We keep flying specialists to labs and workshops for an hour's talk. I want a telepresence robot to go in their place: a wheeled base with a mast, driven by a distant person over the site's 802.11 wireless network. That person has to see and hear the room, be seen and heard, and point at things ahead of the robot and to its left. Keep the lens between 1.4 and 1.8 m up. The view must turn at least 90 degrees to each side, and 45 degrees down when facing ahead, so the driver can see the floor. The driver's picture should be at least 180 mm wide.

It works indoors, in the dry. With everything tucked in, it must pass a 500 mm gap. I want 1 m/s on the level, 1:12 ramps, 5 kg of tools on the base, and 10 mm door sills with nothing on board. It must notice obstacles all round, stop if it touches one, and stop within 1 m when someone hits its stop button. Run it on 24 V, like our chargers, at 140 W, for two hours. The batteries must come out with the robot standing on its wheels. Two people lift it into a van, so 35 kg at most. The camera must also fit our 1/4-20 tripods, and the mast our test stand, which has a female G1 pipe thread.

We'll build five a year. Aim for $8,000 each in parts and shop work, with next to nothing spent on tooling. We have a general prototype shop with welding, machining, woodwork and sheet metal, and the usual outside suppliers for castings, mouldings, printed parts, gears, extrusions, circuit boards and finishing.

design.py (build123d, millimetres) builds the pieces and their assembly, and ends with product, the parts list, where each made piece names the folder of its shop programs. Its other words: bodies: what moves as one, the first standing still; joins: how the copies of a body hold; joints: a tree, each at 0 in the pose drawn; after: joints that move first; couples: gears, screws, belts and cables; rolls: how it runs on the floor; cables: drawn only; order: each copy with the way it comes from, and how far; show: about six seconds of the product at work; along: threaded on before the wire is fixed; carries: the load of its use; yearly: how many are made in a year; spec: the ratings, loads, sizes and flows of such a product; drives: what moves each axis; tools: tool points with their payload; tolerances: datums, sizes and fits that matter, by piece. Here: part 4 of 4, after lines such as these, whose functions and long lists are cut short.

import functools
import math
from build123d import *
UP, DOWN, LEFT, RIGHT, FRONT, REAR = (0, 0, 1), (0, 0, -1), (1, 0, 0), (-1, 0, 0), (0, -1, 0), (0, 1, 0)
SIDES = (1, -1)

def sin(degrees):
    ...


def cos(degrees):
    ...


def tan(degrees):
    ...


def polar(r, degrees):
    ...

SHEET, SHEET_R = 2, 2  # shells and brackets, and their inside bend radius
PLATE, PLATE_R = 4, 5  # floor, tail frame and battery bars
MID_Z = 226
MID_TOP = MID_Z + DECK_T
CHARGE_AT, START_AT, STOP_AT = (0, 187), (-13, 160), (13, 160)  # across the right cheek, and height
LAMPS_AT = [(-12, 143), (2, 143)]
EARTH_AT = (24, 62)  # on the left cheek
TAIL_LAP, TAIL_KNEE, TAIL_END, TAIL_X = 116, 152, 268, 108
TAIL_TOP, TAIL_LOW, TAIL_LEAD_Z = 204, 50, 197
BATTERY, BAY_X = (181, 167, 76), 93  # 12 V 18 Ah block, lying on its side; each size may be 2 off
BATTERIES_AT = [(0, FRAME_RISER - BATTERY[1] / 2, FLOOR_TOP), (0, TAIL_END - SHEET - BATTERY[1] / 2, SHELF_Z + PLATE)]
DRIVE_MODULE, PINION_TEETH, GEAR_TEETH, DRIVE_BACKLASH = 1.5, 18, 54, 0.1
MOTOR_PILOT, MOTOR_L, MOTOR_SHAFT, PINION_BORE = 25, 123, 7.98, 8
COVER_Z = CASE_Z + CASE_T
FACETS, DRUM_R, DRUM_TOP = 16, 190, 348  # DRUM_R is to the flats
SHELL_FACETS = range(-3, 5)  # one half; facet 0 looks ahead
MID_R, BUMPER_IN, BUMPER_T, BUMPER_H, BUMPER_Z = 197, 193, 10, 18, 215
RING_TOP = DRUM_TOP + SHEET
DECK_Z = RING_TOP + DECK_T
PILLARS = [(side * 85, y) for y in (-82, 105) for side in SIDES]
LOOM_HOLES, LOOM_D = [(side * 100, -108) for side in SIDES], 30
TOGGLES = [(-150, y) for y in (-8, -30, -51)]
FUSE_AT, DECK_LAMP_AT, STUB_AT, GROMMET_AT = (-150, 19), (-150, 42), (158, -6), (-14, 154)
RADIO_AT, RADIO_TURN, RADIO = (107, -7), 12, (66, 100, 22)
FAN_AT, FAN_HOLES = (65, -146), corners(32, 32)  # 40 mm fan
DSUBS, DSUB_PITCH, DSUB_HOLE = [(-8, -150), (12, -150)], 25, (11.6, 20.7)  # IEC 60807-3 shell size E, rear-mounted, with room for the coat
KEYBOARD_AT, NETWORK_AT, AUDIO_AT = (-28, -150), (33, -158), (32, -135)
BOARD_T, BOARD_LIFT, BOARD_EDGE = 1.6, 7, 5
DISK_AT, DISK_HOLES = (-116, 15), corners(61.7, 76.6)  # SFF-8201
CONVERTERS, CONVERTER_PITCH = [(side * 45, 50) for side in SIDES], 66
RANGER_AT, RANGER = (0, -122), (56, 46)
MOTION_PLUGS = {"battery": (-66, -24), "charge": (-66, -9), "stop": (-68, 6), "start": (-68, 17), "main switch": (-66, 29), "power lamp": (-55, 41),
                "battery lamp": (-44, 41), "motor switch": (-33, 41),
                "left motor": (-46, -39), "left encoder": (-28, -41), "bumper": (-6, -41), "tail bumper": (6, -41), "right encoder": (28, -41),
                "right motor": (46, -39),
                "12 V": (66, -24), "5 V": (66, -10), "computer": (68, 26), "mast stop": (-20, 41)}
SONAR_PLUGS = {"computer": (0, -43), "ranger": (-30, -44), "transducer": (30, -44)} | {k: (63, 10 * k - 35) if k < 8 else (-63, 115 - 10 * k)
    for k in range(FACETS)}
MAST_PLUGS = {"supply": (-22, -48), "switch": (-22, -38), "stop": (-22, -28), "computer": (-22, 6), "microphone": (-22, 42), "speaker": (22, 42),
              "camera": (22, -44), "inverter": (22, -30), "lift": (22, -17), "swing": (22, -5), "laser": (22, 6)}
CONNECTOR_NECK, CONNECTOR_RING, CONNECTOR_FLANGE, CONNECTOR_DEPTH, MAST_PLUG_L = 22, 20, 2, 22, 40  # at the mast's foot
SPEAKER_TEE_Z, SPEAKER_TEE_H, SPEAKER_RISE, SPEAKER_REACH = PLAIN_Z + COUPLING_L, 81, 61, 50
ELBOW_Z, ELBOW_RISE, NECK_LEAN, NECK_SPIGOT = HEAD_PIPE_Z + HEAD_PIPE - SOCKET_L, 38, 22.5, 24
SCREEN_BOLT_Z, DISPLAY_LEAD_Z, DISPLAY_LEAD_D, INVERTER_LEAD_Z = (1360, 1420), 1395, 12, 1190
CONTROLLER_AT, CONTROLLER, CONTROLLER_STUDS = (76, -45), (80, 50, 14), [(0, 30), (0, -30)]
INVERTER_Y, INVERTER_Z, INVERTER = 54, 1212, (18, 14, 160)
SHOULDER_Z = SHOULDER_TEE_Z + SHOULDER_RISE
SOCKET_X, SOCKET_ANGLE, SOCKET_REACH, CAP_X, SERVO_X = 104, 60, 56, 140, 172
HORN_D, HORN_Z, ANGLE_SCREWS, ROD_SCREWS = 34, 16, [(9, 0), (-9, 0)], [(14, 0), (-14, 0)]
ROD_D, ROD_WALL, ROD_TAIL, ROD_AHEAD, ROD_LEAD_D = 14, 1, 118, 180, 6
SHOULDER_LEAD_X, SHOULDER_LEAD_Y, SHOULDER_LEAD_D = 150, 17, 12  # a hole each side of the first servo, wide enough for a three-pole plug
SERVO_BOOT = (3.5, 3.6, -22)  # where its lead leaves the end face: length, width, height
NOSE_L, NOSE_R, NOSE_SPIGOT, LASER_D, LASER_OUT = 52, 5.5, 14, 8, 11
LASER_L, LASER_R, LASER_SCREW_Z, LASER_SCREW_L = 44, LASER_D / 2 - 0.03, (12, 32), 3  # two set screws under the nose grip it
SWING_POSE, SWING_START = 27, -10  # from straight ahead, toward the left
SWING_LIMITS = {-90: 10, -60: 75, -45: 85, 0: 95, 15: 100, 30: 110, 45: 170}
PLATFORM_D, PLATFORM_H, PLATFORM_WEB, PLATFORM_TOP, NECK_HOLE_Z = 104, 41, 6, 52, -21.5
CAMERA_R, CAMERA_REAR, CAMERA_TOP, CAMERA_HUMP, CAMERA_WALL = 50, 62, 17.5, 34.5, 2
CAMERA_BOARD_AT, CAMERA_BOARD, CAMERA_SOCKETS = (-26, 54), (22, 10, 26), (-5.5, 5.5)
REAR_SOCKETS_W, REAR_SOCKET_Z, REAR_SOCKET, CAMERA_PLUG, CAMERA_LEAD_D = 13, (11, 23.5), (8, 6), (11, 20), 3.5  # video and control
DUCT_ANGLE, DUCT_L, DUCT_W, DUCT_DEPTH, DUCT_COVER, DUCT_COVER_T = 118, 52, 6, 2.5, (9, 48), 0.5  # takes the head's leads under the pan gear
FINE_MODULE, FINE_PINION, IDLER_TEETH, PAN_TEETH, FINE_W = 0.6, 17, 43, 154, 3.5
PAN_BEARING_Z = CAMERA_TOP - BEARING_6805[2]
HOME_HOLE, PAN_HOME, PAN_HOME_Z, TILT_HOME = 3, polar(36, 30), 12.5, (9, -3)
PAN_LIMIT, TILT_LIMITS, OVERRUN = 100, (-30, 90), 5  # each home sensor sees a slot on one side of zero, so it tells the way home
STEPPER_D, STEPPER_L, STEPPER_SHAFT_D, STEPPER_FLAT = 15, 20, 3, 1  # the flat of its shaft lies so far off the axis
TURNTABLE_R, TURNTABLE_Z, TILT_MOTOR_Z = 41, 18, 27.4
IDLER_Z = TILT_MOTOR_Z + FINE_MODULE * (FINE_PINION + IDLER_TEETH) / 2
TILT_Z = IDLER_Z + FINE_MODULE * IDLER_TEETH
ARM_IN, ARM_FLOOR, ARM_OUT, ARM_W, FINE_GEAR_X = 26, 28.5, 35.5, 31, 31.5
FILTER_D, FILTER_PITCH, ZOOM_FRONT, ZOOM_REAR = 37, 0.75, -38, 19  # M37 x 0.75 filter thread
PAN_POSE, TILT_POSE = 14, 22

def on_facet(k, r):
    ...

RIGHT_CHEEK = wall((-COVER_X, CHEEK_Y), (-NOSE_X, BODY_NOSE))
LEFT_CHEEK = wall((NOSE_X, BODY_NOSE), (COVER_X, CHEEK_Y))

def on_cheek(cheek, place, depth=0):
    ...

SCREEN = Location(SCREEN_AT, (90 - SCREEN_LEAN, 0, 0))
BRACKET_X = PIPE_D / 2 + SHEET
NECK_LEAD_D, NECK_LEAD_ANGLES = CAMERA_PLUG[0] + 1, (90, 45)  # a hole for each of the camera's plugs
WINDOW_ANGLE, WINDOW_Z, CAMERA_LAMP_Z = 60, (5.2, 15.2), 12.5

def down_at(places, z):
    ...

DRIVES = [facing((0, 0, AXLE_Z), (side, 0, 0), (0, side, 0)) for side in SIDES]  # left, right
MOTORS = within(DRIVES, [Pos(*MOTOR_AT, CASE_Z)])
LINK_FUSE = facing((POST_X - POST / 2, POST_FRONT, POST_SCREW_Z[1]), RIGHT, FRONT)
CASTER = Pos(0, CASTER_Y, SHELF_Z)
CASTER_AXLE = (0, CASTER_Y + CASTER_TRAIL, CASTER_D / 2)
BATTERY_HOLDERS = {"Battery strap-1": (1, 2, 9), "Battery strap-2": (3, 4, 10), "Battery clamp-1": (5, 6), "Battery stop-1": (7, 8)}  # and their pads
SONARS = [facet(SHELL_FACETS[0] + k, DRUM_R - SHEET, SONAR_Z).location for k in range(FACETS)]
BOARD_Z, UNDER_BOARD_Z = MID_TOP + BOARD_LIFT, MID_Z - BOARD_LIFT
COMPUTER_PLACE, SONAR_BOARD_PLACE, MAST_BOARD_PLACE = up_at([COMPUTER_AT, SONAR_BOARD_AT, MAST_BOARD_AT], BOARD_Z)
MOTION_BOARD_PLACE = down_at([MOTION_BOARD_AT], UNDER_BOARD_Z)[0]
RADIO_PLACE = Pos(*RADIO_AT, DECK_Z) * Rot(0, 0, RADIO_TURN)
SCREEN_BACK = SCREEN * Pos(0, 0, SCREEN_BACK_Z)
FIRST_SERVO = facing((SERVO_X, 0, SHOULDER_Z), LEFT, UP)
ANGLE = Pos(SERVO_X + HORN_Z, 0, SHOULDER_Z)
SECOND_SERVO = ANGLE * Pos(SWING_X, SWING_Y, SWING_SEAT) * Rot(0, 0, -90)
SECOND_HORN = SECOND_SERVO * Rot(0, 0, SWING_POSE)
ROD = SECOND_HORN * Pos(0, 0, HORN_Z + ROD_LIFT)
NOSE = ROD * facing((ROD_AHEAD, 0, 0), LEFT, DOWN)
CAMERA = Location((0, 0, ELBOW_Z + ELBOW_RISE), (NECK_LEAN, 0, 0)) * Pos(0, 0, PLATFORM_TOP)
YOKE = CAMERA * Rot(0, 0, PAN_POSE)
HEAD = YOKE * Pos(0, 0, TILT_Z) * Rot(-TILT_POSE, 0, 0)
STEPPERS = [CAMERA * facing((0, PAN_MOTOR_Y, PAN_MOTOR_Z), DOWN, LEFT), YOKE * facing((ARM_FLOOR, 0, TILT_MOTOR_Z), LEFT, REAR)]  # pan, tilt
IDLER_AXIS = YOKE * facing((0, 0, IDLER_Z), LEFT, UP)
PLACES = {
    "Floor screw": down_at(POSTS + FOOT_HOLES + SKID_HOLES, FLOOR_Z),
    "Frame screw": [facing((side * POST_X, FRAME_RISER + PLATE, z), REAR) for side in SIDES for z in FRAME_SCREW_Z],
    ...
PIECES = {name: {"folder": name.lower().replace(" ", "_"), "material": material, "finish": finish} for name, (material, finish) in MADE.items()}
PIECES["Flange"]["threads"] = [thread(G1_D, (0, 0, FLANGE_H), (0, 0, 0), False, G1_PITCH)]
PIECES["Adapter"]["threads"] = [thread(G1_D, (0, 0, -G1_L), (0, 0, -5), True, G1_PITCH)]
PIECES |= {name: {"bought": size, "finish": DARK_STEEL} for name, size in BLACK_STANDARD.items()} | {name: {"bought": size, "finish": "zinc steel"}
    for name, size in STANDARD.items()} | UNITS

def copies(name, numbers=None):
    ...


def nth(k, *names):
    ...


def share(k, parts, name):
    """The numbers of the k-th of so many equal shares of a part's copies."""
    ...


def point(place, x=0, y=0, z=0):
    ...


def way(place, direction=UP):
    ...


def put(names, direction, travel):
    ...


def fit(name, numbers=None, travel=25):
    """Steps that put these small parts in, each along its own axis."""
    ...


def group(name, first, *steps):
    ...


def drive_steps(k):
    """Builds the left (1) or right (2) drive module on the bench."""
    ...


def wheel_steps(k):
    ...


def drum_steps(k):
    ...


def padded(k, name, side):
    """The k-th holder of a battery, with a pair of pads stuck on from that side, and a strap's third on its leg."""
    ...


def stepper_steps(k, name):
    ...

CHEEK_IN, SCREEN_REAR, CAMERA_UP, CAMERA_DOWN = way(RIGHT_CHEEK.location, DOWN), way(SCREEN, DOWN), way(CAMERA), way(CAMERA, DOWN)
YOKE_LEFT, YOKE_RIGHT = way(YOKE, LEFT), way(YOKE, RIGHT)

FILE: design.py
# The mast is built on the bench, from the flange up. Its loom is made and tested first, and each plug is fed through its hole before the next joint is cemented.
MAST_STEPS = [
    *(put(name, UP, 30) for name in ("Adapter-1", "Long pipe-1", "Banded coupling-1", "Long pipe-2", "Plain coupling-1", "Short pipe-1",
        "Speaker tee-1", "Shoulder tee-1", "Head pipe-1", "Neck elbow-1")),
    put("Speaker-1", FRONT, 30), put("Shoulder-1", LEFT, 30),
    # Each horn goes on once its servo is screwed down. It is drawn in one with the output shaft, without spline and centre screw
    put("Servo-1", LEFT, 35), *fit("First servo screw", travel=12), put("Servo horn-1", LEFT, 12),
    put("Pointer angle-1", LEFT, 10), *fit("Angle screw", travel=8), put("Servo-2", LEFT, 35), *fit("Second servo screw", travel=8),
    put("Servo horn-2", UP, 12), put("Saddle-1", UP, 10),
    group("pointer", "Pointer rod-1", put("Rod plug-1", way(ROD, RIGHT), 145), put("Pointer nose-1", way(NOSE), 20), put("Laser-1", way(NOSE), 50),
          *fit("Laser screw", travel=6)),
    put("@pointer", UP, 20), *fit("Rod screw", travel=40),
    group("screen", "Screen back-1", put(copies("Screen stud"), way(SCREEN), 10), *fit("Lead bush", [2], 10),
          put(nth(1, "Screen bracket", "Display controller"), SCREEN_REAR, 10), *fit("Screen nut", travel=8),
          put("Display-1", way(SCREEN), 10), put("Bezel-1", way(SCREEN), 12), *fit("Screen screw"), *fit("Bezel nut", travel=6)),
    *fit("Spacer", travel=55), put("@screen", FRONT, 50), *fit("Lower screen bolt", travel=70), *fit("Upper screen bolt", travel=70),
    group("inverter", "Inverter bracket-1", put("Inverter-1", FRONT, 10), *fit("Inverter screw")), put("@inverter", RIGHT, 20),
    *fit("Screen lock nut"),
    group("head", "Head bowl-1", put("Zoom block-1", way(HEAD), 40), *fit("Zoom screw")),
    group("gear plate", "Gear plate-1", *fit("Idler pin", travel=10)),
    stepper_steps(2, "Tilt"), stepper_steps(1, "Pan"),
    group("yoke", "Yoke-1", put("@Tilt motor", YOKE_LEFT, 30), *fit("Stepper plate screw", (3, 4)), put("@gear plate", YOKE_LEFT, 12),
          *fit("Home sensor", [2]), put("@head", way(HEAD), 60),
          put("Tilt gear-1", YOKE_LEFT, 20), put("Trunnion-1", YOKE_RIGHT, 20), *fit("Trunnion screw"),
          put("Hood-1", way(HEAD), 20), *fit("Hood screw"), put(nth(1, "Wide lens", "Lens glass"), way(HEAD, FRONT), 12),
          put("Idler-1", YOKE_LEFT, 10), put("Arm cover-1", YOKE_LEFT, 10),
          put("Arm cover-2", YOKE_RIGHT, 10), *fit("Arm screw")),
    group("camera", "Camera base-1", put("Sensor window-1", way(CAMERA, FRONT), 25), put("Camera lamp-1", way(CAMERA, REAR), 10),
          *fit("Home sensor", [1]),
          put("Bearing sleeve-1", CAMERA_DOWN, 20), put(nth(1, "Pan bearing outer", "Pan bearing inner"), CAMERA_UP, 30), put("@yoke", CAMERA_UP, 30),
          put("@Pan motor", CAMERA_DOWN, 35), *fit("Stepper plate screw", (1, 2)),
          put("Pan gear-1", CAMERA_DOWN, 16), *fit("Pan gear screw"),
          group("camera floor", "Camera floor-1", put("Camera board-1", CAMERA_UP, 10), *fit("Camera board screw"),
                put("Duct cover-1", CAMERA_UP, 5)),
          put("@camera floor", CAMERA_DOWN, 45), *fit("Camera screw")),
    put("Platform-1", CAMERA_UP, 20), *fit("Camera pin"), put("Microphone-1", way(CAMERA, FRONT), 10), put("@camera", CAMERA_UP, 10),
    *fit("Tripod screw"), *fit("Camera plug", travel=10),
]
ORDER = [
    {"put": ["Floor-1"]}, put(copies("Post", range(1, 5)), UP, 20), *fit("Floor screw", range(1, 5)),
    put(copies("Nose skid", (1, 2)), UP, 20), *fit("Floor screw", range(9, 13)),
    put("Link fuse-1", RIGHT, 10), *fit("Link fuse screw"),
    *drive_steps(1), put("@drive 1", LEFT, 170), *drive_steps(2), put("@drive 2", RIGHT, 170), *fit("Floor screw", range(5, 9)),
    group("caster", "Tail frame-1", put(nth(1, "Caster plate", "Caster fork", "Caster wheel"), DOWN, 90), *fit("Caster screw", travel=16),
          *fit("Caster nut", travel=10)),
    put("@caster", REAR, 20), *fit("Frame screw"),
    *(step for k in (1, 2) for step in (padded(k, f"Battery strap-{k}", DOWN), put(f"@holder {k}", UP, 210))), *fit("Strap screw"),
    padded(4, "Battery stop-1", REAR), put("@holder 4", UP, 120), *fit("Bar screw", (3, 4)),
    group("middle", "Middle plate-1", put(copies("Loom grommet", (1, 2)), UP, 10), put(copies("Standoff", range(1, 17)), UP, 12),
          put(copies("Standoff", range(17, 21)), DOWN, 12), put(copies("Pillar", range(1, 5)), UP, 10), *fit("Pillar screw"),
          put("Disk-1", UP, 10), *fit("Disk screw"), put(nth(1, "Converter 12 V", "Converter 5 V"), DOWN, 10), *fit("Converter screw"),
          put(nth(1, "Computer", "Sonar board", "Mast board", "Ranging module"), UP, 120), put("Motion board-1", DOWN, 10),
          *fit("Board screw", travel=10)),
    put("@middle", UP, 60), *fit("Middle screw"),
    {"put": ["Bumper-1"], "in_place": "wound"},  # a straight strip, pushed onto the plate's rim all round
    *drum_steps(1), *drum_steps(2), *fit("Drum screw", travel=8),

    group("ring", "Deck ring-1", *fit("Clinch nut", (9, 10), 6), put(nth(1, "Keyboard port", "Network port", "Audio port"), UP, 20), *fit("Port nut"), *fit("Audio nut"),
          put(nth(1, "Monitor port", "Serial port"), DOWN, 20), *fit("Jack post"),
          put("Fan-1", DOWN, 20), *fit("Fan screw"), *fit("Fan nut", travel=8)),
    put("@ring", UP, 30), *fit("Ring screw"),
    group("backing", "Backing plate-1", put("Mast socket-1", UP, 25), *fit("Mast socket nut")), put("@backing", UP, 40),
    group("deck", "Lid-1", put(copies("Toggle switch"), DOWN, 25), put("Switch plate-1", UP, 20), *fit("Toggle nut"),
          put(nth(1, "Fuse holder", "Deck lamp", "Antenna stub"), UP, 40), *fit("Fuse nut", travel=35), *fit("Deck nut"), put("Grommet-1", UP, 10)),
    put("@deck", UP, 50), *fit("Lid screw"), *fit("Deck screw"), put("Radio-1", UP, 40),
    # Side plates, tail and nose pass under the bumper, so they come off with drum and mast in place.
    *({"put": [f"Side plate-{k}"], "path": [[0, 0, -10], [side * 45, 0, 0]]} for k, side in enumerate(SIDES, 1)), *fit("Side screw"), *wheel_steps(1),
    *wheel_steps(2),
    # The batteries go in last, with the robot on its wheels, and are changed the same way.
    padded(3, "Battery clamp-1", REAR), put("Battery-2", REAR, 175), put("Battery-1", FRONT, 340), put("@holder 3", FRONT, 50), *fit("Bar screw", (1, 2)),
    group("tail", "Tail shell-1", put("Tail lid-1", UP, 10), *fit("Lead bush", [1], 10), put("Tail bumper-1", REAR, 120)),
    {"put": ["@tail"], "path": [[0, 0, -11], [0, 160, 0]]},
    *fit("Thumb screw"), *fit("Tail screw"),
    group("nose", "Nose cover-1", put("Chin-1", REAR, 110), *fit("Charge socket"), *fit("Charge nut"), *fit("Start button"), *fit("Stop button"), *fit("Button nut"),
          put(nth(1, "Power lamp", "Battery lamp"), CHEEK_IN, 10), *fit("Earth screw"), *fit("Earth nut")),
    {"put": ["@nose"], "path": [[0, -6, 0], [0, 0, -12], [0, -140, 0]]}, *fit("Nose screw"),
    # With its four bolts out, the mast lifts on the slack of its loom, and is unplugged.
    put("Mast plug-1", UP, 15), group("mast", "Flange-1", *MAST_STEPS), put("@mast", UP, 50), *fit("Flange bolt"),
]


def wheel_body(k):
    return [*nth(k, "Axle", "Wheel gear", "Gear key", "Hub key", "Wheel hub", "Wheel", "Tyre", "Axle washer", "Axle screw"),
            *copies("Axle bearing inner", (2 * k - 1, 2 * k)), *copies("Wheel screw", share(k, 2, "Wheel screw"))]


def hinge(name, on, moves, place, axis=None, limits=None):
    return {"name": name, "type": "hinge", "on": on, "moves": moves, "at": point(place), "axis": list(axis or way(place)),
            **({"range": limits} if limits else {})}


def joined(kind, *pairs):
    return [[a, b, kind] for a, b in pairs]


MAST_STACK = ["Adapter-1", "Long pipe-1", "Banded coupling-1", "Long pipe-2", "Plain coupling-1", "Short pipe-1", "Speaker tee-1", "Shoulder tee-1",
              "Head pipe-1", "Neck elbow-1", "Platform-1"]
SIDE_NAMES = {1: "left", 2: "right"}


# ---- Leads
def lead(d, finish, *run):
    """A cable along straight runs with round corners. Among the points, a name is the body that carries those after it, and a number their bend radius."""
    body, radius, points, radii = "frame", 4 * d, [], []
    for item in run:
        if isinstance(item, str):
            body = item
        elif isinstance(item, int):
            radius = item
        else:
            points.append((body, Vector(*item)))
            radii.append(radius)
    spans = [b - a for (_, a), (_, b) in zip(points, points[1:])]
    wants = [0, *(r * tan(a.get_angle(b) / 2) for r, a, b in zip(radii[1:], spans, spans[1:])), 0]
    through = [(*points[0], spans[0])]
    for k in range(1, len(spans)):
        reach = wants[k] * min(1, *(0.98 * spans[n].length / (wants[n] + wants[n + 1]) for n in (k - 1, k)))
        through += [(points[k][0], points[k][1] + spans[n].normalized() * reach * side, spans[n]) for n, side in ((k - 1, -1), (k, 1))]
    through.append((*points[-1], spans[-1]))
    return {"d": d, "finish": finish, "through": [[name, [round(v, 2) for v in at], [round(v, 4) for v in along.normalized()]]
        for name, at, along in through]}


def on(place, *points):
    return [point(place, *p) for p in points]


def plug(place, at, rise, top=BOARD_T):
    """Straight down into a plug."""
    return on(place, (*at, top + rise), (*at, top))


def motion_plug(name, rise=32):
    return plug(MOTION_BOARD_PLACE, MOTION_PLUGS[name], rise)


def sonar_plug(name, rise=45):
    return plug(SONAR_BOARD_PLACE, SONAR_PLUGS[name], rise)


def mast_plug(name, rise=45):
    return plug(MAST_BOARD_PLACE, MAST_PLUGS[name], rise)


def header(x, rise=40):
    """Into the row of plugs along the computer's front."""
    return plug(COMPUTER_PLACE, (x, -45.5), rise, 11)


def card(x, y, rise=35):
    return plug(COMPUTER_PLACE, (x, y), rise, 34.6)


def hanging(at, z, drop=22):
    """Down from a part in the deck."""
    return [(*at, z), (*at, z - drop)]


def loom(side, dx, dy, top=285, bottom=190):
    """Down through a hole in the middle plate."""
    x, y = LOOM_HOLES[side < 0]
    return [(x + dx, y + dy, top), (x + dx, y + dy, bottom)]


def behind(place, depth, run=22):
    """Out of the back of a part in the right cheek."""
    return on(on_cheek(RIGHT_CHEEK, place), (0, 0, -depth), (0, 0, -depth - run))


def lug(k, side, run=24):
    return on(Pos(*BATTERIES_AT[k - 1]), *((side * (BATTERY[0] / 2 - 12), 1 - BATTERY[1] / 2 - out, BATTERY[2] - 13) for out in (0, run)))


def riser(at, low, high):
    """Up the mast."""
    return [(*at, low), (*at, high)]


def up_mast(d, finish, start, at, top, *rest):
    """A lead from start to the socket under the mast, and its mate from the plug up to top, and on."""
    return [lead(d, finish, *start[::-1], *riser(at, start[0][2], RING_TOP - CONNECTOR_DEPTH)),
            lead(d, finish, *riser(at, RING_TOP + CONNECTOR_FLANGE + MAST_PLUG_L, top), *rest)]


def head_lead(d, across, *rest):
    """From the camera board along the covered duct, and up through the pan bearing."""
    duct, z = CAMERA * Rot(0, 0, DUCT_ANGLE), PLATE - DUCT_DEPTH / 2
    start = (CAMERA_BOARD_AT[1] - CAMERA_BOARD[1] / 2 - across * cos(DUCT_ANGLE)) / sin(DUCT_ANGLE)
    return lead(d, BLACK_LEAD, 3 * d, *on(duct, (start, across, PLATE + 2.5), (DUCT_COVER[1] + 1, across, z), (0, across, z), (0, across, PAN_BEARING_Z + 3)),
                "yoke", *rest)


def sonar_lead(n):
    """Round the drum to the nearer column of plugs."""
    k = (SHELL_FACETS[0] + n) % FACETS
    gather, side, z = (5, 1, 282 + 2.2 * k) if k < 8 else (11, -1, 315 - 2.2 * k)
    ring = [(*on_facet(j, 156), z) for j in range(k, gather, 1 if k < gather else -1)] + [(*on_facet(gather, 156), z)]
    return lead(2, BLACK_LEAD, *on(SONARS[n], (0, 0, -9), (0, 0, -32)), *ring, (side * 72, 58 + 2 * (k % 8), z),
                *sonar_plug(k, z - BOARD_Z - BOARD_T))


BLACK_LEAD, RED_LEAD, GREY_LEAD, PALE_LEAD, EARTH_LEAD = "black rubber", "#c02820 plastic", "#78787c plastic", "#d8d4c4 plastic", "#3c6a30 plastic"
FUSE_Z, TOGGLE_Z, CONVERTER_Z, MOTOR_END = DECK_Z - 34, RING_TOP - 15, MID_Z - 20, -MOTOR_L
ELBOW_KNEE, CONTROLLER_PLACE = ELBOW_Z + ELBOW_RISE, SCREEN_BACK * Pos(*CONTROLLER_AT)
BOOT_X, BOOT_Z = -10 - SERVO_BOOT[0], SERVO_BOOT[2]

# Rails
#   24 V, 10 A: two 12 V batteries in series, with a 15 A fuse in their link, through the deck's fuse to the motion board.
#     The charge socket joins there through a 5 A fuse and a blocking diode, so its pins are dead. The charger's plug grounds the third, which stops the wheels.
#   24 V motors, 2 x 2.9 A peak: precharged through 47 ohm, then through the supply relay. A diode and a TVS take what the motors give back.
#   12 V, 3 A: converter on the main switch; through the mast switch and the mast board to display, inverter and camera.
#   12 V mast drives, 1.2 A: from there through the mast board's relay, to the camera's steppers and a step-down module (5 V, 2 A) for servos and laser.
#   5 V, 8 A: converter on the main switch; to the computer, and from it to disk, fan, radio, deck lamp, sonar board and ranging module.
#   5 V for sound: one linear regulator on the mast board for the amplifier, and another for the microphone and its preamplifier alone.
# Stop circuit
#   Motor switch and stop button feed a latch that only the Start button sets. It holds in the supply, brake and mast relays, so a stop cuts all six drives and the laser.
#   The controller reads the latch and the motors' rail. It clears its commands on a stop, and won't run if a welded contact keeps that rail up.
#   A bumper that is pressed, or whose lead is open, drops the supply and brake relays. The controller can hold them in for one second, to back away.
# Drivers and inputs
#   Wheel motors: a bridge and a current sensor each on the motion board, two cores of 1 mm2. Encoders: interrupt inputs of its controller, four cores each.
#   Stop and Start buttons, motor switch and both bumpers: a plug each on the motion board. A lead takes a contact of the latch to the mast board.
#   Sonars: a reed relay each on the sonar board, which puts one at a time on the ranging module; screened leads for 600 V.
#     The computer starts each ping and ends the module's blanking early, so that they range from 0.15 m.
#   Pan and tilt steppers, both home sensors, camera lamp and zoom block: the camera board, by a pair of cores to each coil; the head's leads pass the duct and the right trunnion.
#   Servos, laser, speaker and microphone: the mast board, through the connector at the mast's foot. The laser has a miniature plug in the shoulder. Fan: a plug of the computer.
#   Backlight: the inverter, by two 3 kV cores in a sleeve. The screen's metal is bonded to the frame.
# Plugs: on the motion and mast boards, leads of unlike pin-out differ in series or pin count, so none fits another's header.
CABLES = [
    # Batteries, fuse, switches and converters
    lead(3.4, RED_LEAD, *lug(1, 1), *on(LINK_FUSE, (12, -86, 12), (0, -68, 9), (0, -45, 9))),
    lead(3.4, BLACK_LEAD, *on(LINK_FUSE, (0, -9, 9), (0, 15, 9)), (92, 40, 192), (78.5, 68, 190), (40, 62, 186), (-40, 62, 186),
         *lug(2, -1, 26)[::-1]),
    lead(3.4, RED_LEAD, *lug(2, 1, 26), (70, 64, 198), (-100, 0, 198), *loom(-1, -6, 8, 278, 198)[::-1], (-135, -20, 278),
         *hanging((FUSE_AT[0], FUSE_AT[1] - 3), FUSE_Z, 41)[::-1]),
    lead(3.4, RED_LEAD, *hanging((FUSE_AT[0], FUSE_AT[1] + 3), FUSE_Z, 46), (-130, -20, 273), *loom(-1, -1, 10, 273, 180),
         *plug(MOTION_BOARD_PLACE, (-66, -26.5), 37)),
    lead(3.4, BLACK_LEAD, *lug(1, -1), *plug(MOTION_BOARD_PLACE, (-66, -21.5), 60)),
    lead(2, BLACK_LEAD, *on(Pos(-3, 0, 0), *lug(1, -1, 18)), (60, -110, 76), *on(on_cheek(LEFT_CHEEK, EARTH_AT), (0, 0, -26), (0, 0, -8))),
    lead(4, BLACK_LEAD, *behind(CHARGE_AT, 20, 20), *motion_plug("charge", 30)),
    lead(3, RED_LEAD, *hanging(TOGGLES[0], TOGGLE_Z, 18), *loom(-1, -8, 1, 317, 170), *motion_plug("main switch", 47)),
    lead(2.5, BLACK_LEAD, *hanging(TOGGLES[1], TOGGLE_Z, 14), *loom(-1, 4, 4, 321, 174), *motion_plug("motor switch", 43)),
    lead(2.5, BLACK_LEAD, *hanging(TOGGLES[2], TOGGLE_Z, 10), (0, -48, 325), *mast_plug("switch", 87)),
    *(lead(3.4, RED_LEAD, *motion_plug(name, rise)[::-1], *plug(down_at(CONVERTERS, MID_Z)[k], (0, 20), rise - 11, 20))
      for k, (name, rise) in enumerate((("12 V", 36), ("5 V", 42)))),
    lead(3.4, BLACK_LEAD, (CONVERTERS[0][0] + 14, 40, CONVERTER_Z), (CONVERTERS[0][0] + 14, 40, 184), *loom(1, 0, 8, 280, 184)[::-1], (104, -60, 280),
         *mast_plug("supply", 42)),
    lead(4, RED_LEAD, (CONVERTERS[1][0] - 12, 40, CONVERTER_Z), (CONVERTERS[1][0] - 12, 40, 178), (-72, -50, 178), *loom(-1, 8, -3, 290, 178)[::-1],
         *header(-55, 43)),
    # Drives and stop circuit
    *(lead(d, BLACK_LEAD, *on(MOTORS[0], (0, dy, MOTOR_END), (0, dy, MOTOR_END - run)), *motion_plug(f"left {name}", 73 - dy))
      for name, d, dy, run in (("motor", 4.5, 6, 24), ("encoder", 3.5, -6, 18))),
    *(lead(d, BLACK_LEAD, *on(MOTORS[1], (dx, 0, MOTOR_END), (dx, 0, MOTOR_END - run), (dx, 42, MOTOR_END - run)), *motion_plug(f"right {name}", 31))
      for name, d, dx, run in (("motor", 4.5, -6, 24), ("encoder", 3.5, 6, 16))),
    *(lead(2.5, BLACK_LEAD, *behind(place, depth, run), *motion_plug(name, 217 - place[1]))
      for name, place, depth, run in (("start", START_AT, 24, 14), ("stop", STOP_AT, 24, 6), ("power lamp", LAMPS_AT[0], 7, 20),
          ("battery lamp", LAMPS_AT[1], 7, 20))),
    lead(2.5, RED_LEAD, *motion_plug("mast stop", 44)[::-1], (60, -140, 173.4), *loom(1, 7, 1, 274, 173.4)[::-1], *mast_plug("stop", 36)),
    lead(2.5, BLACK_LEAD, (0, BUMPER_IN, 221.5), (0, 110, 221.5), (-6, 60, 195), *motion_plug("bumper", 22)),
    lead(2.5, BLACK_LEAD, (0, TAIL_END, TAIL_LEAD_Z), (0, 100, TAIL_LEAD_Z), *motion_plug("tail bumper", 22)),
    lead(3, GREY_LEAD, *motion_plug("computer")[::-1], *loom(1, 0, -4, 292, 185)[::-1], *header(55, 45)),
    # Computer, ports and radio
    lead(1, GREY_LEAD, (DISK_AT[0], DISK_AT[1] - 50, MID_TOP + 5), (DISK_AT[0], DISK_AT[1] - 62, MID_TOP + 5), (DISK_AT[0], DISK_AT[1] - 62, 260),
         *plug(COMPUTER_PLACE, (-68, -22), 13, 11)),
    *(lead(d, GREY_LEAD, *hanging(at, z, z - 300), *header(x, 53))
      for d, at, z, x in ((3, KEYBOARD_AT, RING_TOP - 16, -30), (4, DSUBS[0], DRUM_TOP - 14, -12), (4, DSUBS[1], DRUM_TOP - 14, 6),
                          (2.5, AUDIO_AT, RING_TOP - 12, 20), (4, NETWORK_AT, RING_TOP - 16, 32), (2, FAN_AT, DRUM_TOP - 10, 44))),
    lead(2, BLACK_LEAD, *hanging(DECK_LAMP_AT, DECK_Z - 18, 15), *plug(COMPUTER_PLACE, (-68, 24), 73, 11)),
    lead(2.5, BLACK_LEAD, *hanging(STUB_AT, DECK_Z - 11, 18), (40, -30, 324), *card(8, -20, 53)),
    lead(5, GREY_LEAD, *on(RADIO_PLACE, (-14, RADIO[1] / 2, 10), (-14, RADIO[1] / 2 + 42, 10)), (45, 132, DECK_Z + 21), (*GROMMET_AT, DECK_Z + 21),
         (*GROMMET_AT, 312), *card(-40, 40, 41)),
    # Sonars
    *(sonar_lead(n) for n in range(FACETS)),
    lead(4, GREY_LEAD, *card(-10, 30, 24)[::-1], *sonar_plug("computer", 57)),
    *(lead(2.5, BLACK_LEAD, *plug(Pos(*RANGER_AT, BOARD_Z), (side * 22, 0), 44)[::-1], (side * 66, -70, 281.6), (side * 66, 10, 281.6),
           *sonar_plug(name, 44)) for name, side in (("transducer", 1), ("ranger", -1))),
    # Up the mast
    lead(4, GREY_LEAD, *card(8, 20, 30)[::-1], *mast_plug("computer", 63)),
    *up_mast(2.5, BLACK_LEAD, mast_plug("speaker", 70), (-7, -4), SPEAKER_TEE_Z + SPEAKER_RISE, (-7, 22 - SPEAKER_REACH, SPEAKER_TEE_Z + SPEAKER_RISE)),
    *up_mast(3, GREY_LEAD, mast_plug("inverter", 55), (0, 2), INVERTER_LEAD_Z, (0, INVERTER_Y, INVERTER_LEAD_Z), (0, INVERTER_Y, INVERTER_Z - 7)),
    *up_mast(6, PALE_LEAD, card(-48, -12, 28), (0, -7.5), DISPLAY_LEAD_Z, 22, (0, 46, DISPLAY_LEAD_Z), (60, 36, DISPLAY_LEAD_Z + 14),
             *on(CONTROLLER_PLACE, (50, 54, -24), (96, 26, -12), (96, -6, -8), (CONTROLLER[0] / 2 + 14, -6, -8))),
    lead(5, GREY_LEAD, 15, (0, INVERTER_Y, INVERTER_Z + INVERTER[2]), (0, INVERTER_Y, 1390), (-45, 50, 1390), *plug(PLACES["Lead bush"][1], (0, 0), 32, -SHEET)),
    *up_mast(1.6, EARTH_LEAD, [(-60, 74, 314), (PILLARS[3][0] + 3.8, PILLARS[3][1] - 4.7, 314)], (-7, 6), DISPLAY_LEAD_Z, (-4.2, 14, DISPLAY_LEAD_Z),
             (-4.2, 36, DISPLAY_LEAD_Z), (-BRACKET_X - 3, 36, SCREEN_BOLT_Z[1]), (-BRACKET_X - 3, 4.3, SCREEN_BOLT_Z[1])),
    lead(0.5, GREY_LEAD, *on(CONTROLLER_PLACE, (0, 0, 0), (0, 0, SHEET))),
    *up_mast(1.3, BLACK_LEAD, mast_plug("lift", 64), (8, -3), SHOULDER_Z, (SOCKET_X, -3, SHOULDER_Z),
             *on(FIRST_SERVO, (BOOT_X - 5.5, 0, BOOT_Z - 14), (BOOT_X - 5.5, 0, BOOT_Z), (BOOT_X, 0, BOOT_Z))),
    *up_mast(2.5, BLACK_LEAD, mast_plug("swing", 68), (9, 1), SHOULDER_Z - 4, 12,
             *riser((SHOULDER_LEAD_X, SHOULDER_LEAD_Y - 2), SHOULDER_Z - 4, SHOULDER_Z + 62), (172, 32, SHOULDER_Z + 62), (176, 50, SHOULDER_Z + 22), "wrist",
             *on(SECOND_SERVO, (-42, -16, -12), (-34, 0, BOOT_Z), (BOOT_X, 0, BOOT_Z))),
    *up_mast(1.6, BLACK_LEAD, mast_plug("laser", 72), (5, 0), SHOULDER_Z + 4, 12, (SHOULDER_LEAD_X, 2 - SHOULDER_LEAD_Y, SHOULDER_Z + 4), 32,
             (SHOULDER_LEAD_X, 2 - SHOULDER_LEAD_Y, SHOULDER_Z + 118), "pointer", point(ROD, z=68), 6,
             *on(ROD, (0, 0, -1), (10, 4.2, 0), (22, 4.2, 0), (ROD_AHEAD - 30, 0, 0), (ROD_AHEAD + NOSE_L - LASER_L, 0, 0))),
    *up_mast(2.5, BLACK_LEAD, mast_plug("microphone", 76), (6, -7), ELBOW_KNEE, *on(CAMERA, (0, -4, NECK_HOLE_Z), (0, -21.5, NECK_HOLE_Z))),
    *(cable for finish, start, x, angle, z in zip((PALE_LEAD, BLACK_LEAD), (card(-45, 20, 39), mast_plug("camera", 59)), (-2.2, 2.2), NECK_LEAD_ANGLES,
                                                  REAR_SOCKET_Z)
      for cable in up_mast(CAMERA_LEAD_D, finish, start, (x, 7.5), ELBOW_KNEE, 11,
                           *on(CAMERA, (*polar(4, angle), NECK_HOLE_Z), (*polar(44, angle), NECK_HOLE_Z), (36 + 3 * x, 66, -18), (30 + 3 * x, 96, z - 6),
                               (CAMERA_BOARD_AT[0], 96, z), (CAMERA_BOARD_AT[0], CAMERA_REAR - REAR_SOCKET[1], z)))),
    # Inside the camera
    *(lead(0.8, finish, *on(CAMERA, (-15, 57, z), (-4.9, 57, z))) for finish, z in ((BLACK_LEAD, 28), (RED_LEAD, 26))),
    lead(0.8, BLACK_LEAD, *on(CAMERA, (-15, 58.4, 7), (22, 58.4, 7), (PAN_HOME[0], 42, 11.2), (PAN_HOME[0], PAN_HOME[1] + 2, 11.2))),
    lead(0.8, BLACK_LEAD, *on(CAMERA, (-30, 49, 11), (-30, 20, 11), (-26, -26, 11), (0, -34, CAMERA_LAMP_Z), (0, 7.1 - CAMERA_R, CAMERA_LAMP_Z))),
    *(head_lead(1, across, *on(YOKE, (1, y, TILT_MOTOR_Z), (ARM_FLOOR - STEPPER_L, y, TILT_MOTOR_Z))) for across, y in ((-2.3, 1.4), (-1.2, 0.2))),
    head_lead(2, 0.5, *on(YOKE, (0, 0, TILT_MOTOR_Z + 1), (-34, 0, TILT_MOTOR_Z + 1), (-34, -4, IDLER_Z), (-34, 0, TILT_Z)), "head", point(HEAD, -18)),
    head_lead(1, 2.2, *on(YOKE, (-2, -1, TILT_MOTOR_Z - 1.5), (-31, 2, TILT_MOTOR_Z - 1.5), (-31, 2, IDLER_Z), (-30, 3, TILT_Z - 11),
                          (-30, TILT_HOME[0], TILT_Z - 8.5), (-30, TILT_HOME[0], TILT_Z - 5.5))),
]

product = {
    "name": "2 telepresence robot",
    "yearly": 5,
    "pieces": PIECES,
    "bodies": {
        "frame": ["Floor-1"],
        "left wheel": wheel_body(1), "right wheel": wheel_body(2),
        "left rotor": nth(1, "Gearmotor shaft", "Drive pinion"), "right rotor": nth(2, "Gearmotor shaft", "Drive pinion"),
        "caster fork": ["Caster fork-1"], "caster wheel": ["Caster wheel-1"],
        "yoke": [*nth(1, "Yoke", "Pan gear", "Pan bearing inner", "Tilt stepper", "Gear plate", "Idler pin"), "Stepper plate-2", "Home sensor-2",
                 *copies("Pan gear screw"), *copies("Arm cover", (1, 2)), *copies("Arm screw"),
                 *copies("Stepper screw", (3, 4)), *copies("Stepper plate screw", (3, 4))],
        "pan rotor": ["Pan shaft-1", "Fine pinion-1"], "tilt rotor": ["Tilt shaft-1", "Fine pinion-2"], "idler": ["Idler-1"],
        "head": [*nth(1, "Head bowl", "Hood", "Zoom block", "Wide lens", "Lens glass", "Tilt gear", "Trunnion"), *copies("Trunnion screw"),
                 *copies("Zoom screw"), *copies("Hood screw")],
        "wrist": ["Servo horn-1", "Pointer angle-1", "Servo-2", *copies("Angle screw"), *copies("Second servo screw")],
        "pointer": ["Servo horn-2", *nth(1, "Saddle", "Pointer rod", "Rod plug", "Pointer nose", "Laser"), *copies("Rod screw"), *copies("Laser screw")],
    },
    # Threadlocker goes on the adapter's thread, and on every screw of the drive modules, the wheels and the servo horns.
    # Each gear case is packed with 10 g of lithium EP grease, NLGI 2, before its cover goes on
    "joins": [
        *joined("weld", ("Tail lid-1", "Tail shell-1"), ("Chin-1", "Nose cover-1")),  # TIG, in stitches
        *joined("glue", *zip(MAST_STACK, MAST_STACK[1:]), ("Speaker-1", "Speaker tee-1"), ("Shoulder-1", "Shoulder tee-1")),  # ABS cement; epoxy at the adapter, speaker and shoulder
        *joined("glue", ("Radio-1", "Lid-1")),  # self-adhesive hook-and-loop tape
        # Retaining compound; a key or a flat drives each pinion.
        *joined("glue", *(nth(k, "Drive pinion", "Gearmotor shaft") for k in (1, 2)), ("Fine pinion-1", "Pan shaft-1"),
                ("Fine pinion-2", "Tilt shaft-1"), ("Pan bearing outer-1", "Bearing sleeve-1")),
        *joined("glue", *(nth(k, "Tyre", "Wheel") for k in (1, 2)), ("Lead bush-1", "Tail shell-1"), ("Lead bush-2", "Screen back-1"),
                *((f"Battery pad-{n}", name) for name, pads in BATTERY_HOLDERS.items() for n in pads),
                ("Bumper-1", "Middle plate-1"), ("Tail bumper-1", "Tail shell-1"),
                ("Power lamp-1", "Nose cover-1"), ("Battery lamp-1", "Nose cover-1"), *((name, "Head pipe-1") for name in copies("Spacer")),
                ("Pointer nose-1", "Pointer rod-1"), ("Microphone-1", "Platform-1"),
                ("Sensor window-1", "Camera base-1"), ("Camera lamp-1", "Camera base-1"), ("Bearing sleeve-1", "Camera base-1"),
                ("Home sensor-1", "Camera base-1"), ("Home sensor-2", "Yoke-1"),
                ("Duct cover-1", "Camera floor-1"), ("Camera pin-1", "Platform-1"), ("Gear plate-1", "Yoke-1")),
        # Rings and dowels are drawn at their nominal sizes; k5 seats and m6 pins give the grip
        *joined("press", *((f"Axle bearing inner-{n}", f"Axle-{(n + 1) // 2}") for n in range(1, 5)),
                *((f"Case dowel-{n}", f"Gear case-{(n + 1) // 2}") for n in range(1, 5)), ("Idler pin-1", "Gear plate-1")),
        *joined("press", *((name, "Camera board-1") for name in copies("Camera plug"))),  # gripped by the sockets' contacts
        # Self-clinching: the sheet flows into an undercut, which isn't drawn
        *joined("press", *((name, "Middle plate-1") for name in copies("Standoff")), *((name, "Screen back-1") for name in copies("Screen stud")),
                *((f"Clinch nut-{n}", f"Sonar shell-{(n + 3) // 4}") for n in range(1, 9)), *((f"Clinch nut-{n}", "Deck ring-1") for n in (9, 10))),
    ],
    "joints": [
        *(hinge(f"{side} wheel", "frame", f"{side} wheel", DRIVES[k - 1] * Pos(0, 0, COVER_Z), LEFT) for k, side in SIDE_NAMES.items()),
        *(hinge(f"{side} rotor", "frame", f"{side} rotor", MOTORS[k - 1], LEFT) for k, side in SIDE_NAMES.items()),
        hinge("caster swivel", "frame", "caster fork", CASTER * Pos(0, 0, -10)),
        hinge("caster wheel", "caster fork", "caster wheel", Pos(*CASTER_AXLE), LEFT),
        hinge("pan", "frame", "yoke", YOKE * Pos(0, 0, CAMERA_TOP), None, [-PAN_LIMIT - PAN_POSE, PAN_LIMIT - PAN_POSE]),
        hinge("pan rotor", "frame", "pan rotor", STEPPERS[0], CAMERA_UP),
        hinge("tilt", "yoke", "head", HEAD, YOKE_RIGHT, [limit - TILT_POSE for limit in TILT_LIMITS]),
        hinge("idler", "yoke", "idler", IDLER_AXIS * Pos(0, 0, FINE_GEAR_X), YOKE_RIGHT),
        hinge("tilt rotor", "yoke", "tilt rotor", STEPPERS[1], YOKE_RIGHT),
        hinge("pointer lift", "frame", "wrist", ANGLE, RIGHT, [-90, 90]),
        # The whole swing is open from a lift of 45; below it SWING_LIMITS holds.
        # The rod pushes the slack of the laser's lead aside as it swings; the lead is drawn as one fixed loop
        hinge("pointer swing", "wrist", "pointer", SECOND_HORN * Pos(0, 0, HORN_Z), UP,
              [SWING_START - SWING_POSE, max(SWING_LIMITS.values()) - SWING_POSE]) | {"after": {"pointer lift": max(SWING_LIMITS)}},
    ],
    "couples": [
        *({"follows": f"{side} rotor", "drive": f"{side} wheel", "ratio": -GEAR_TEETH / PINION_TEETH, "between": nth(k, "Drive pinion", "Wheel gear")}
          for k, side in SIDE_NAMES.items()),
        {"follows": "pan rotor", "drive": "pan", "ratio": -PAN_TEETH / FINE_PINION, "between": ["Fine pinion-1", "Pan gear-1"]},
        {"follows": "idler", "drive": "tilt", "ratio": -1, "between": ["Idler-1", "Tilt gear-1"]},
        {"follows": "tilt rotor", "drive": "idler", "ratio": -IDLER_TEETH / FINE_PINION, "between": ["Fine pinion-2", "Idler-1"]},
    ],

    # Sills are crossed at 0.3 m/s at most.
    # Steppers: 1.5 mN m x 91 (pan) or 126 (tilt) x 0.55 at peak. Servos: rated at a third of stall.
    "drives": [
        *({"joint": f"{side} wheel", "by": nth(k, "Gearmotor", "Gearmotor shaft"), "rated": 2.4, "peak": 4.9, "speed": 573}
          for k, side in SIDE_NAMES.items()),
        {"joint": "pan", "by": ["Pan stepper-1", "Pan shaft-1"], "rated": 0.055, "peak": 0.075, "speed": 90},
        {"joint": "tilt", "by": ["Tilt stepper-1", "Tilt shaft-1"], "rated": 0.08, "peak": 0.1, "speed": 70},
        {"joint": "pointer lift", "by": nth(1, "Servo", "Servo horn"), "rated": 0.18, "peak": 0.54, "speed": 300},
        {"joint": "pointer swing", "by": nth(2, "Servo", "Servo horn"), "rated": 0.18, "peak": 0.54, "speed": 300},
    ],
    "tools": [{"on": "Laser-1", "at": point(NOSE, z=NOSE_L + LASER_OUT), "payload_kg": 0},
              {"on": "Wide lens-1", "at": point(HEAD, y=ZOOM_FRONT - 24), "payload_kg": 0}],
    "rolls": {"along": list(FRONT), "wheels": [["left wheel", "Tyre-1"], ["right wheel", "Tyre-2"], ["caster wheel", "Caster wheel-1"]]},
    "cables": CABLES,
    "order": ORDER,
    "show": [
        {"move": {"roll": 400, "tilt": -15}, "seconds": 1.5},
        {"move": {"pan": -70, "pointer swing": -35}, "seconds": 1},
        {"move": {"pan": 45, "tilt": -40, "pointer lift": -55, "pointer swing": 25}, "seconds": 1.5},
        {"light": True, "seconds": 0.5},
        {"move": {"pan": 20, "tilt": 30, "pointer lift": 50, "pointer swing": 60}, "seconds": 1.2},
        {"move": {"roll": 0, "pan": 0, "tilt": 0, "pointer lift": 0, "pointer swing": 0}, "seconds": 1.3},
    ],
    # Each gear case and its cover are lined up on an arbor in their bearing seats, reamed for the dowels as one, and kept as a pair.
    "tolerances": {"together": [["Gear case", "Gear cover"]]},
    "carries": [{"on": ["Lid-1"], "newtons": 50}],
    "spec": {"size": [None, None, 1660], "grams": 29000, "volts": 24, "watts": 140, "mates": [["Camera floor-1", "1/4-20"], ["Flange-1", "G1"]]},
}
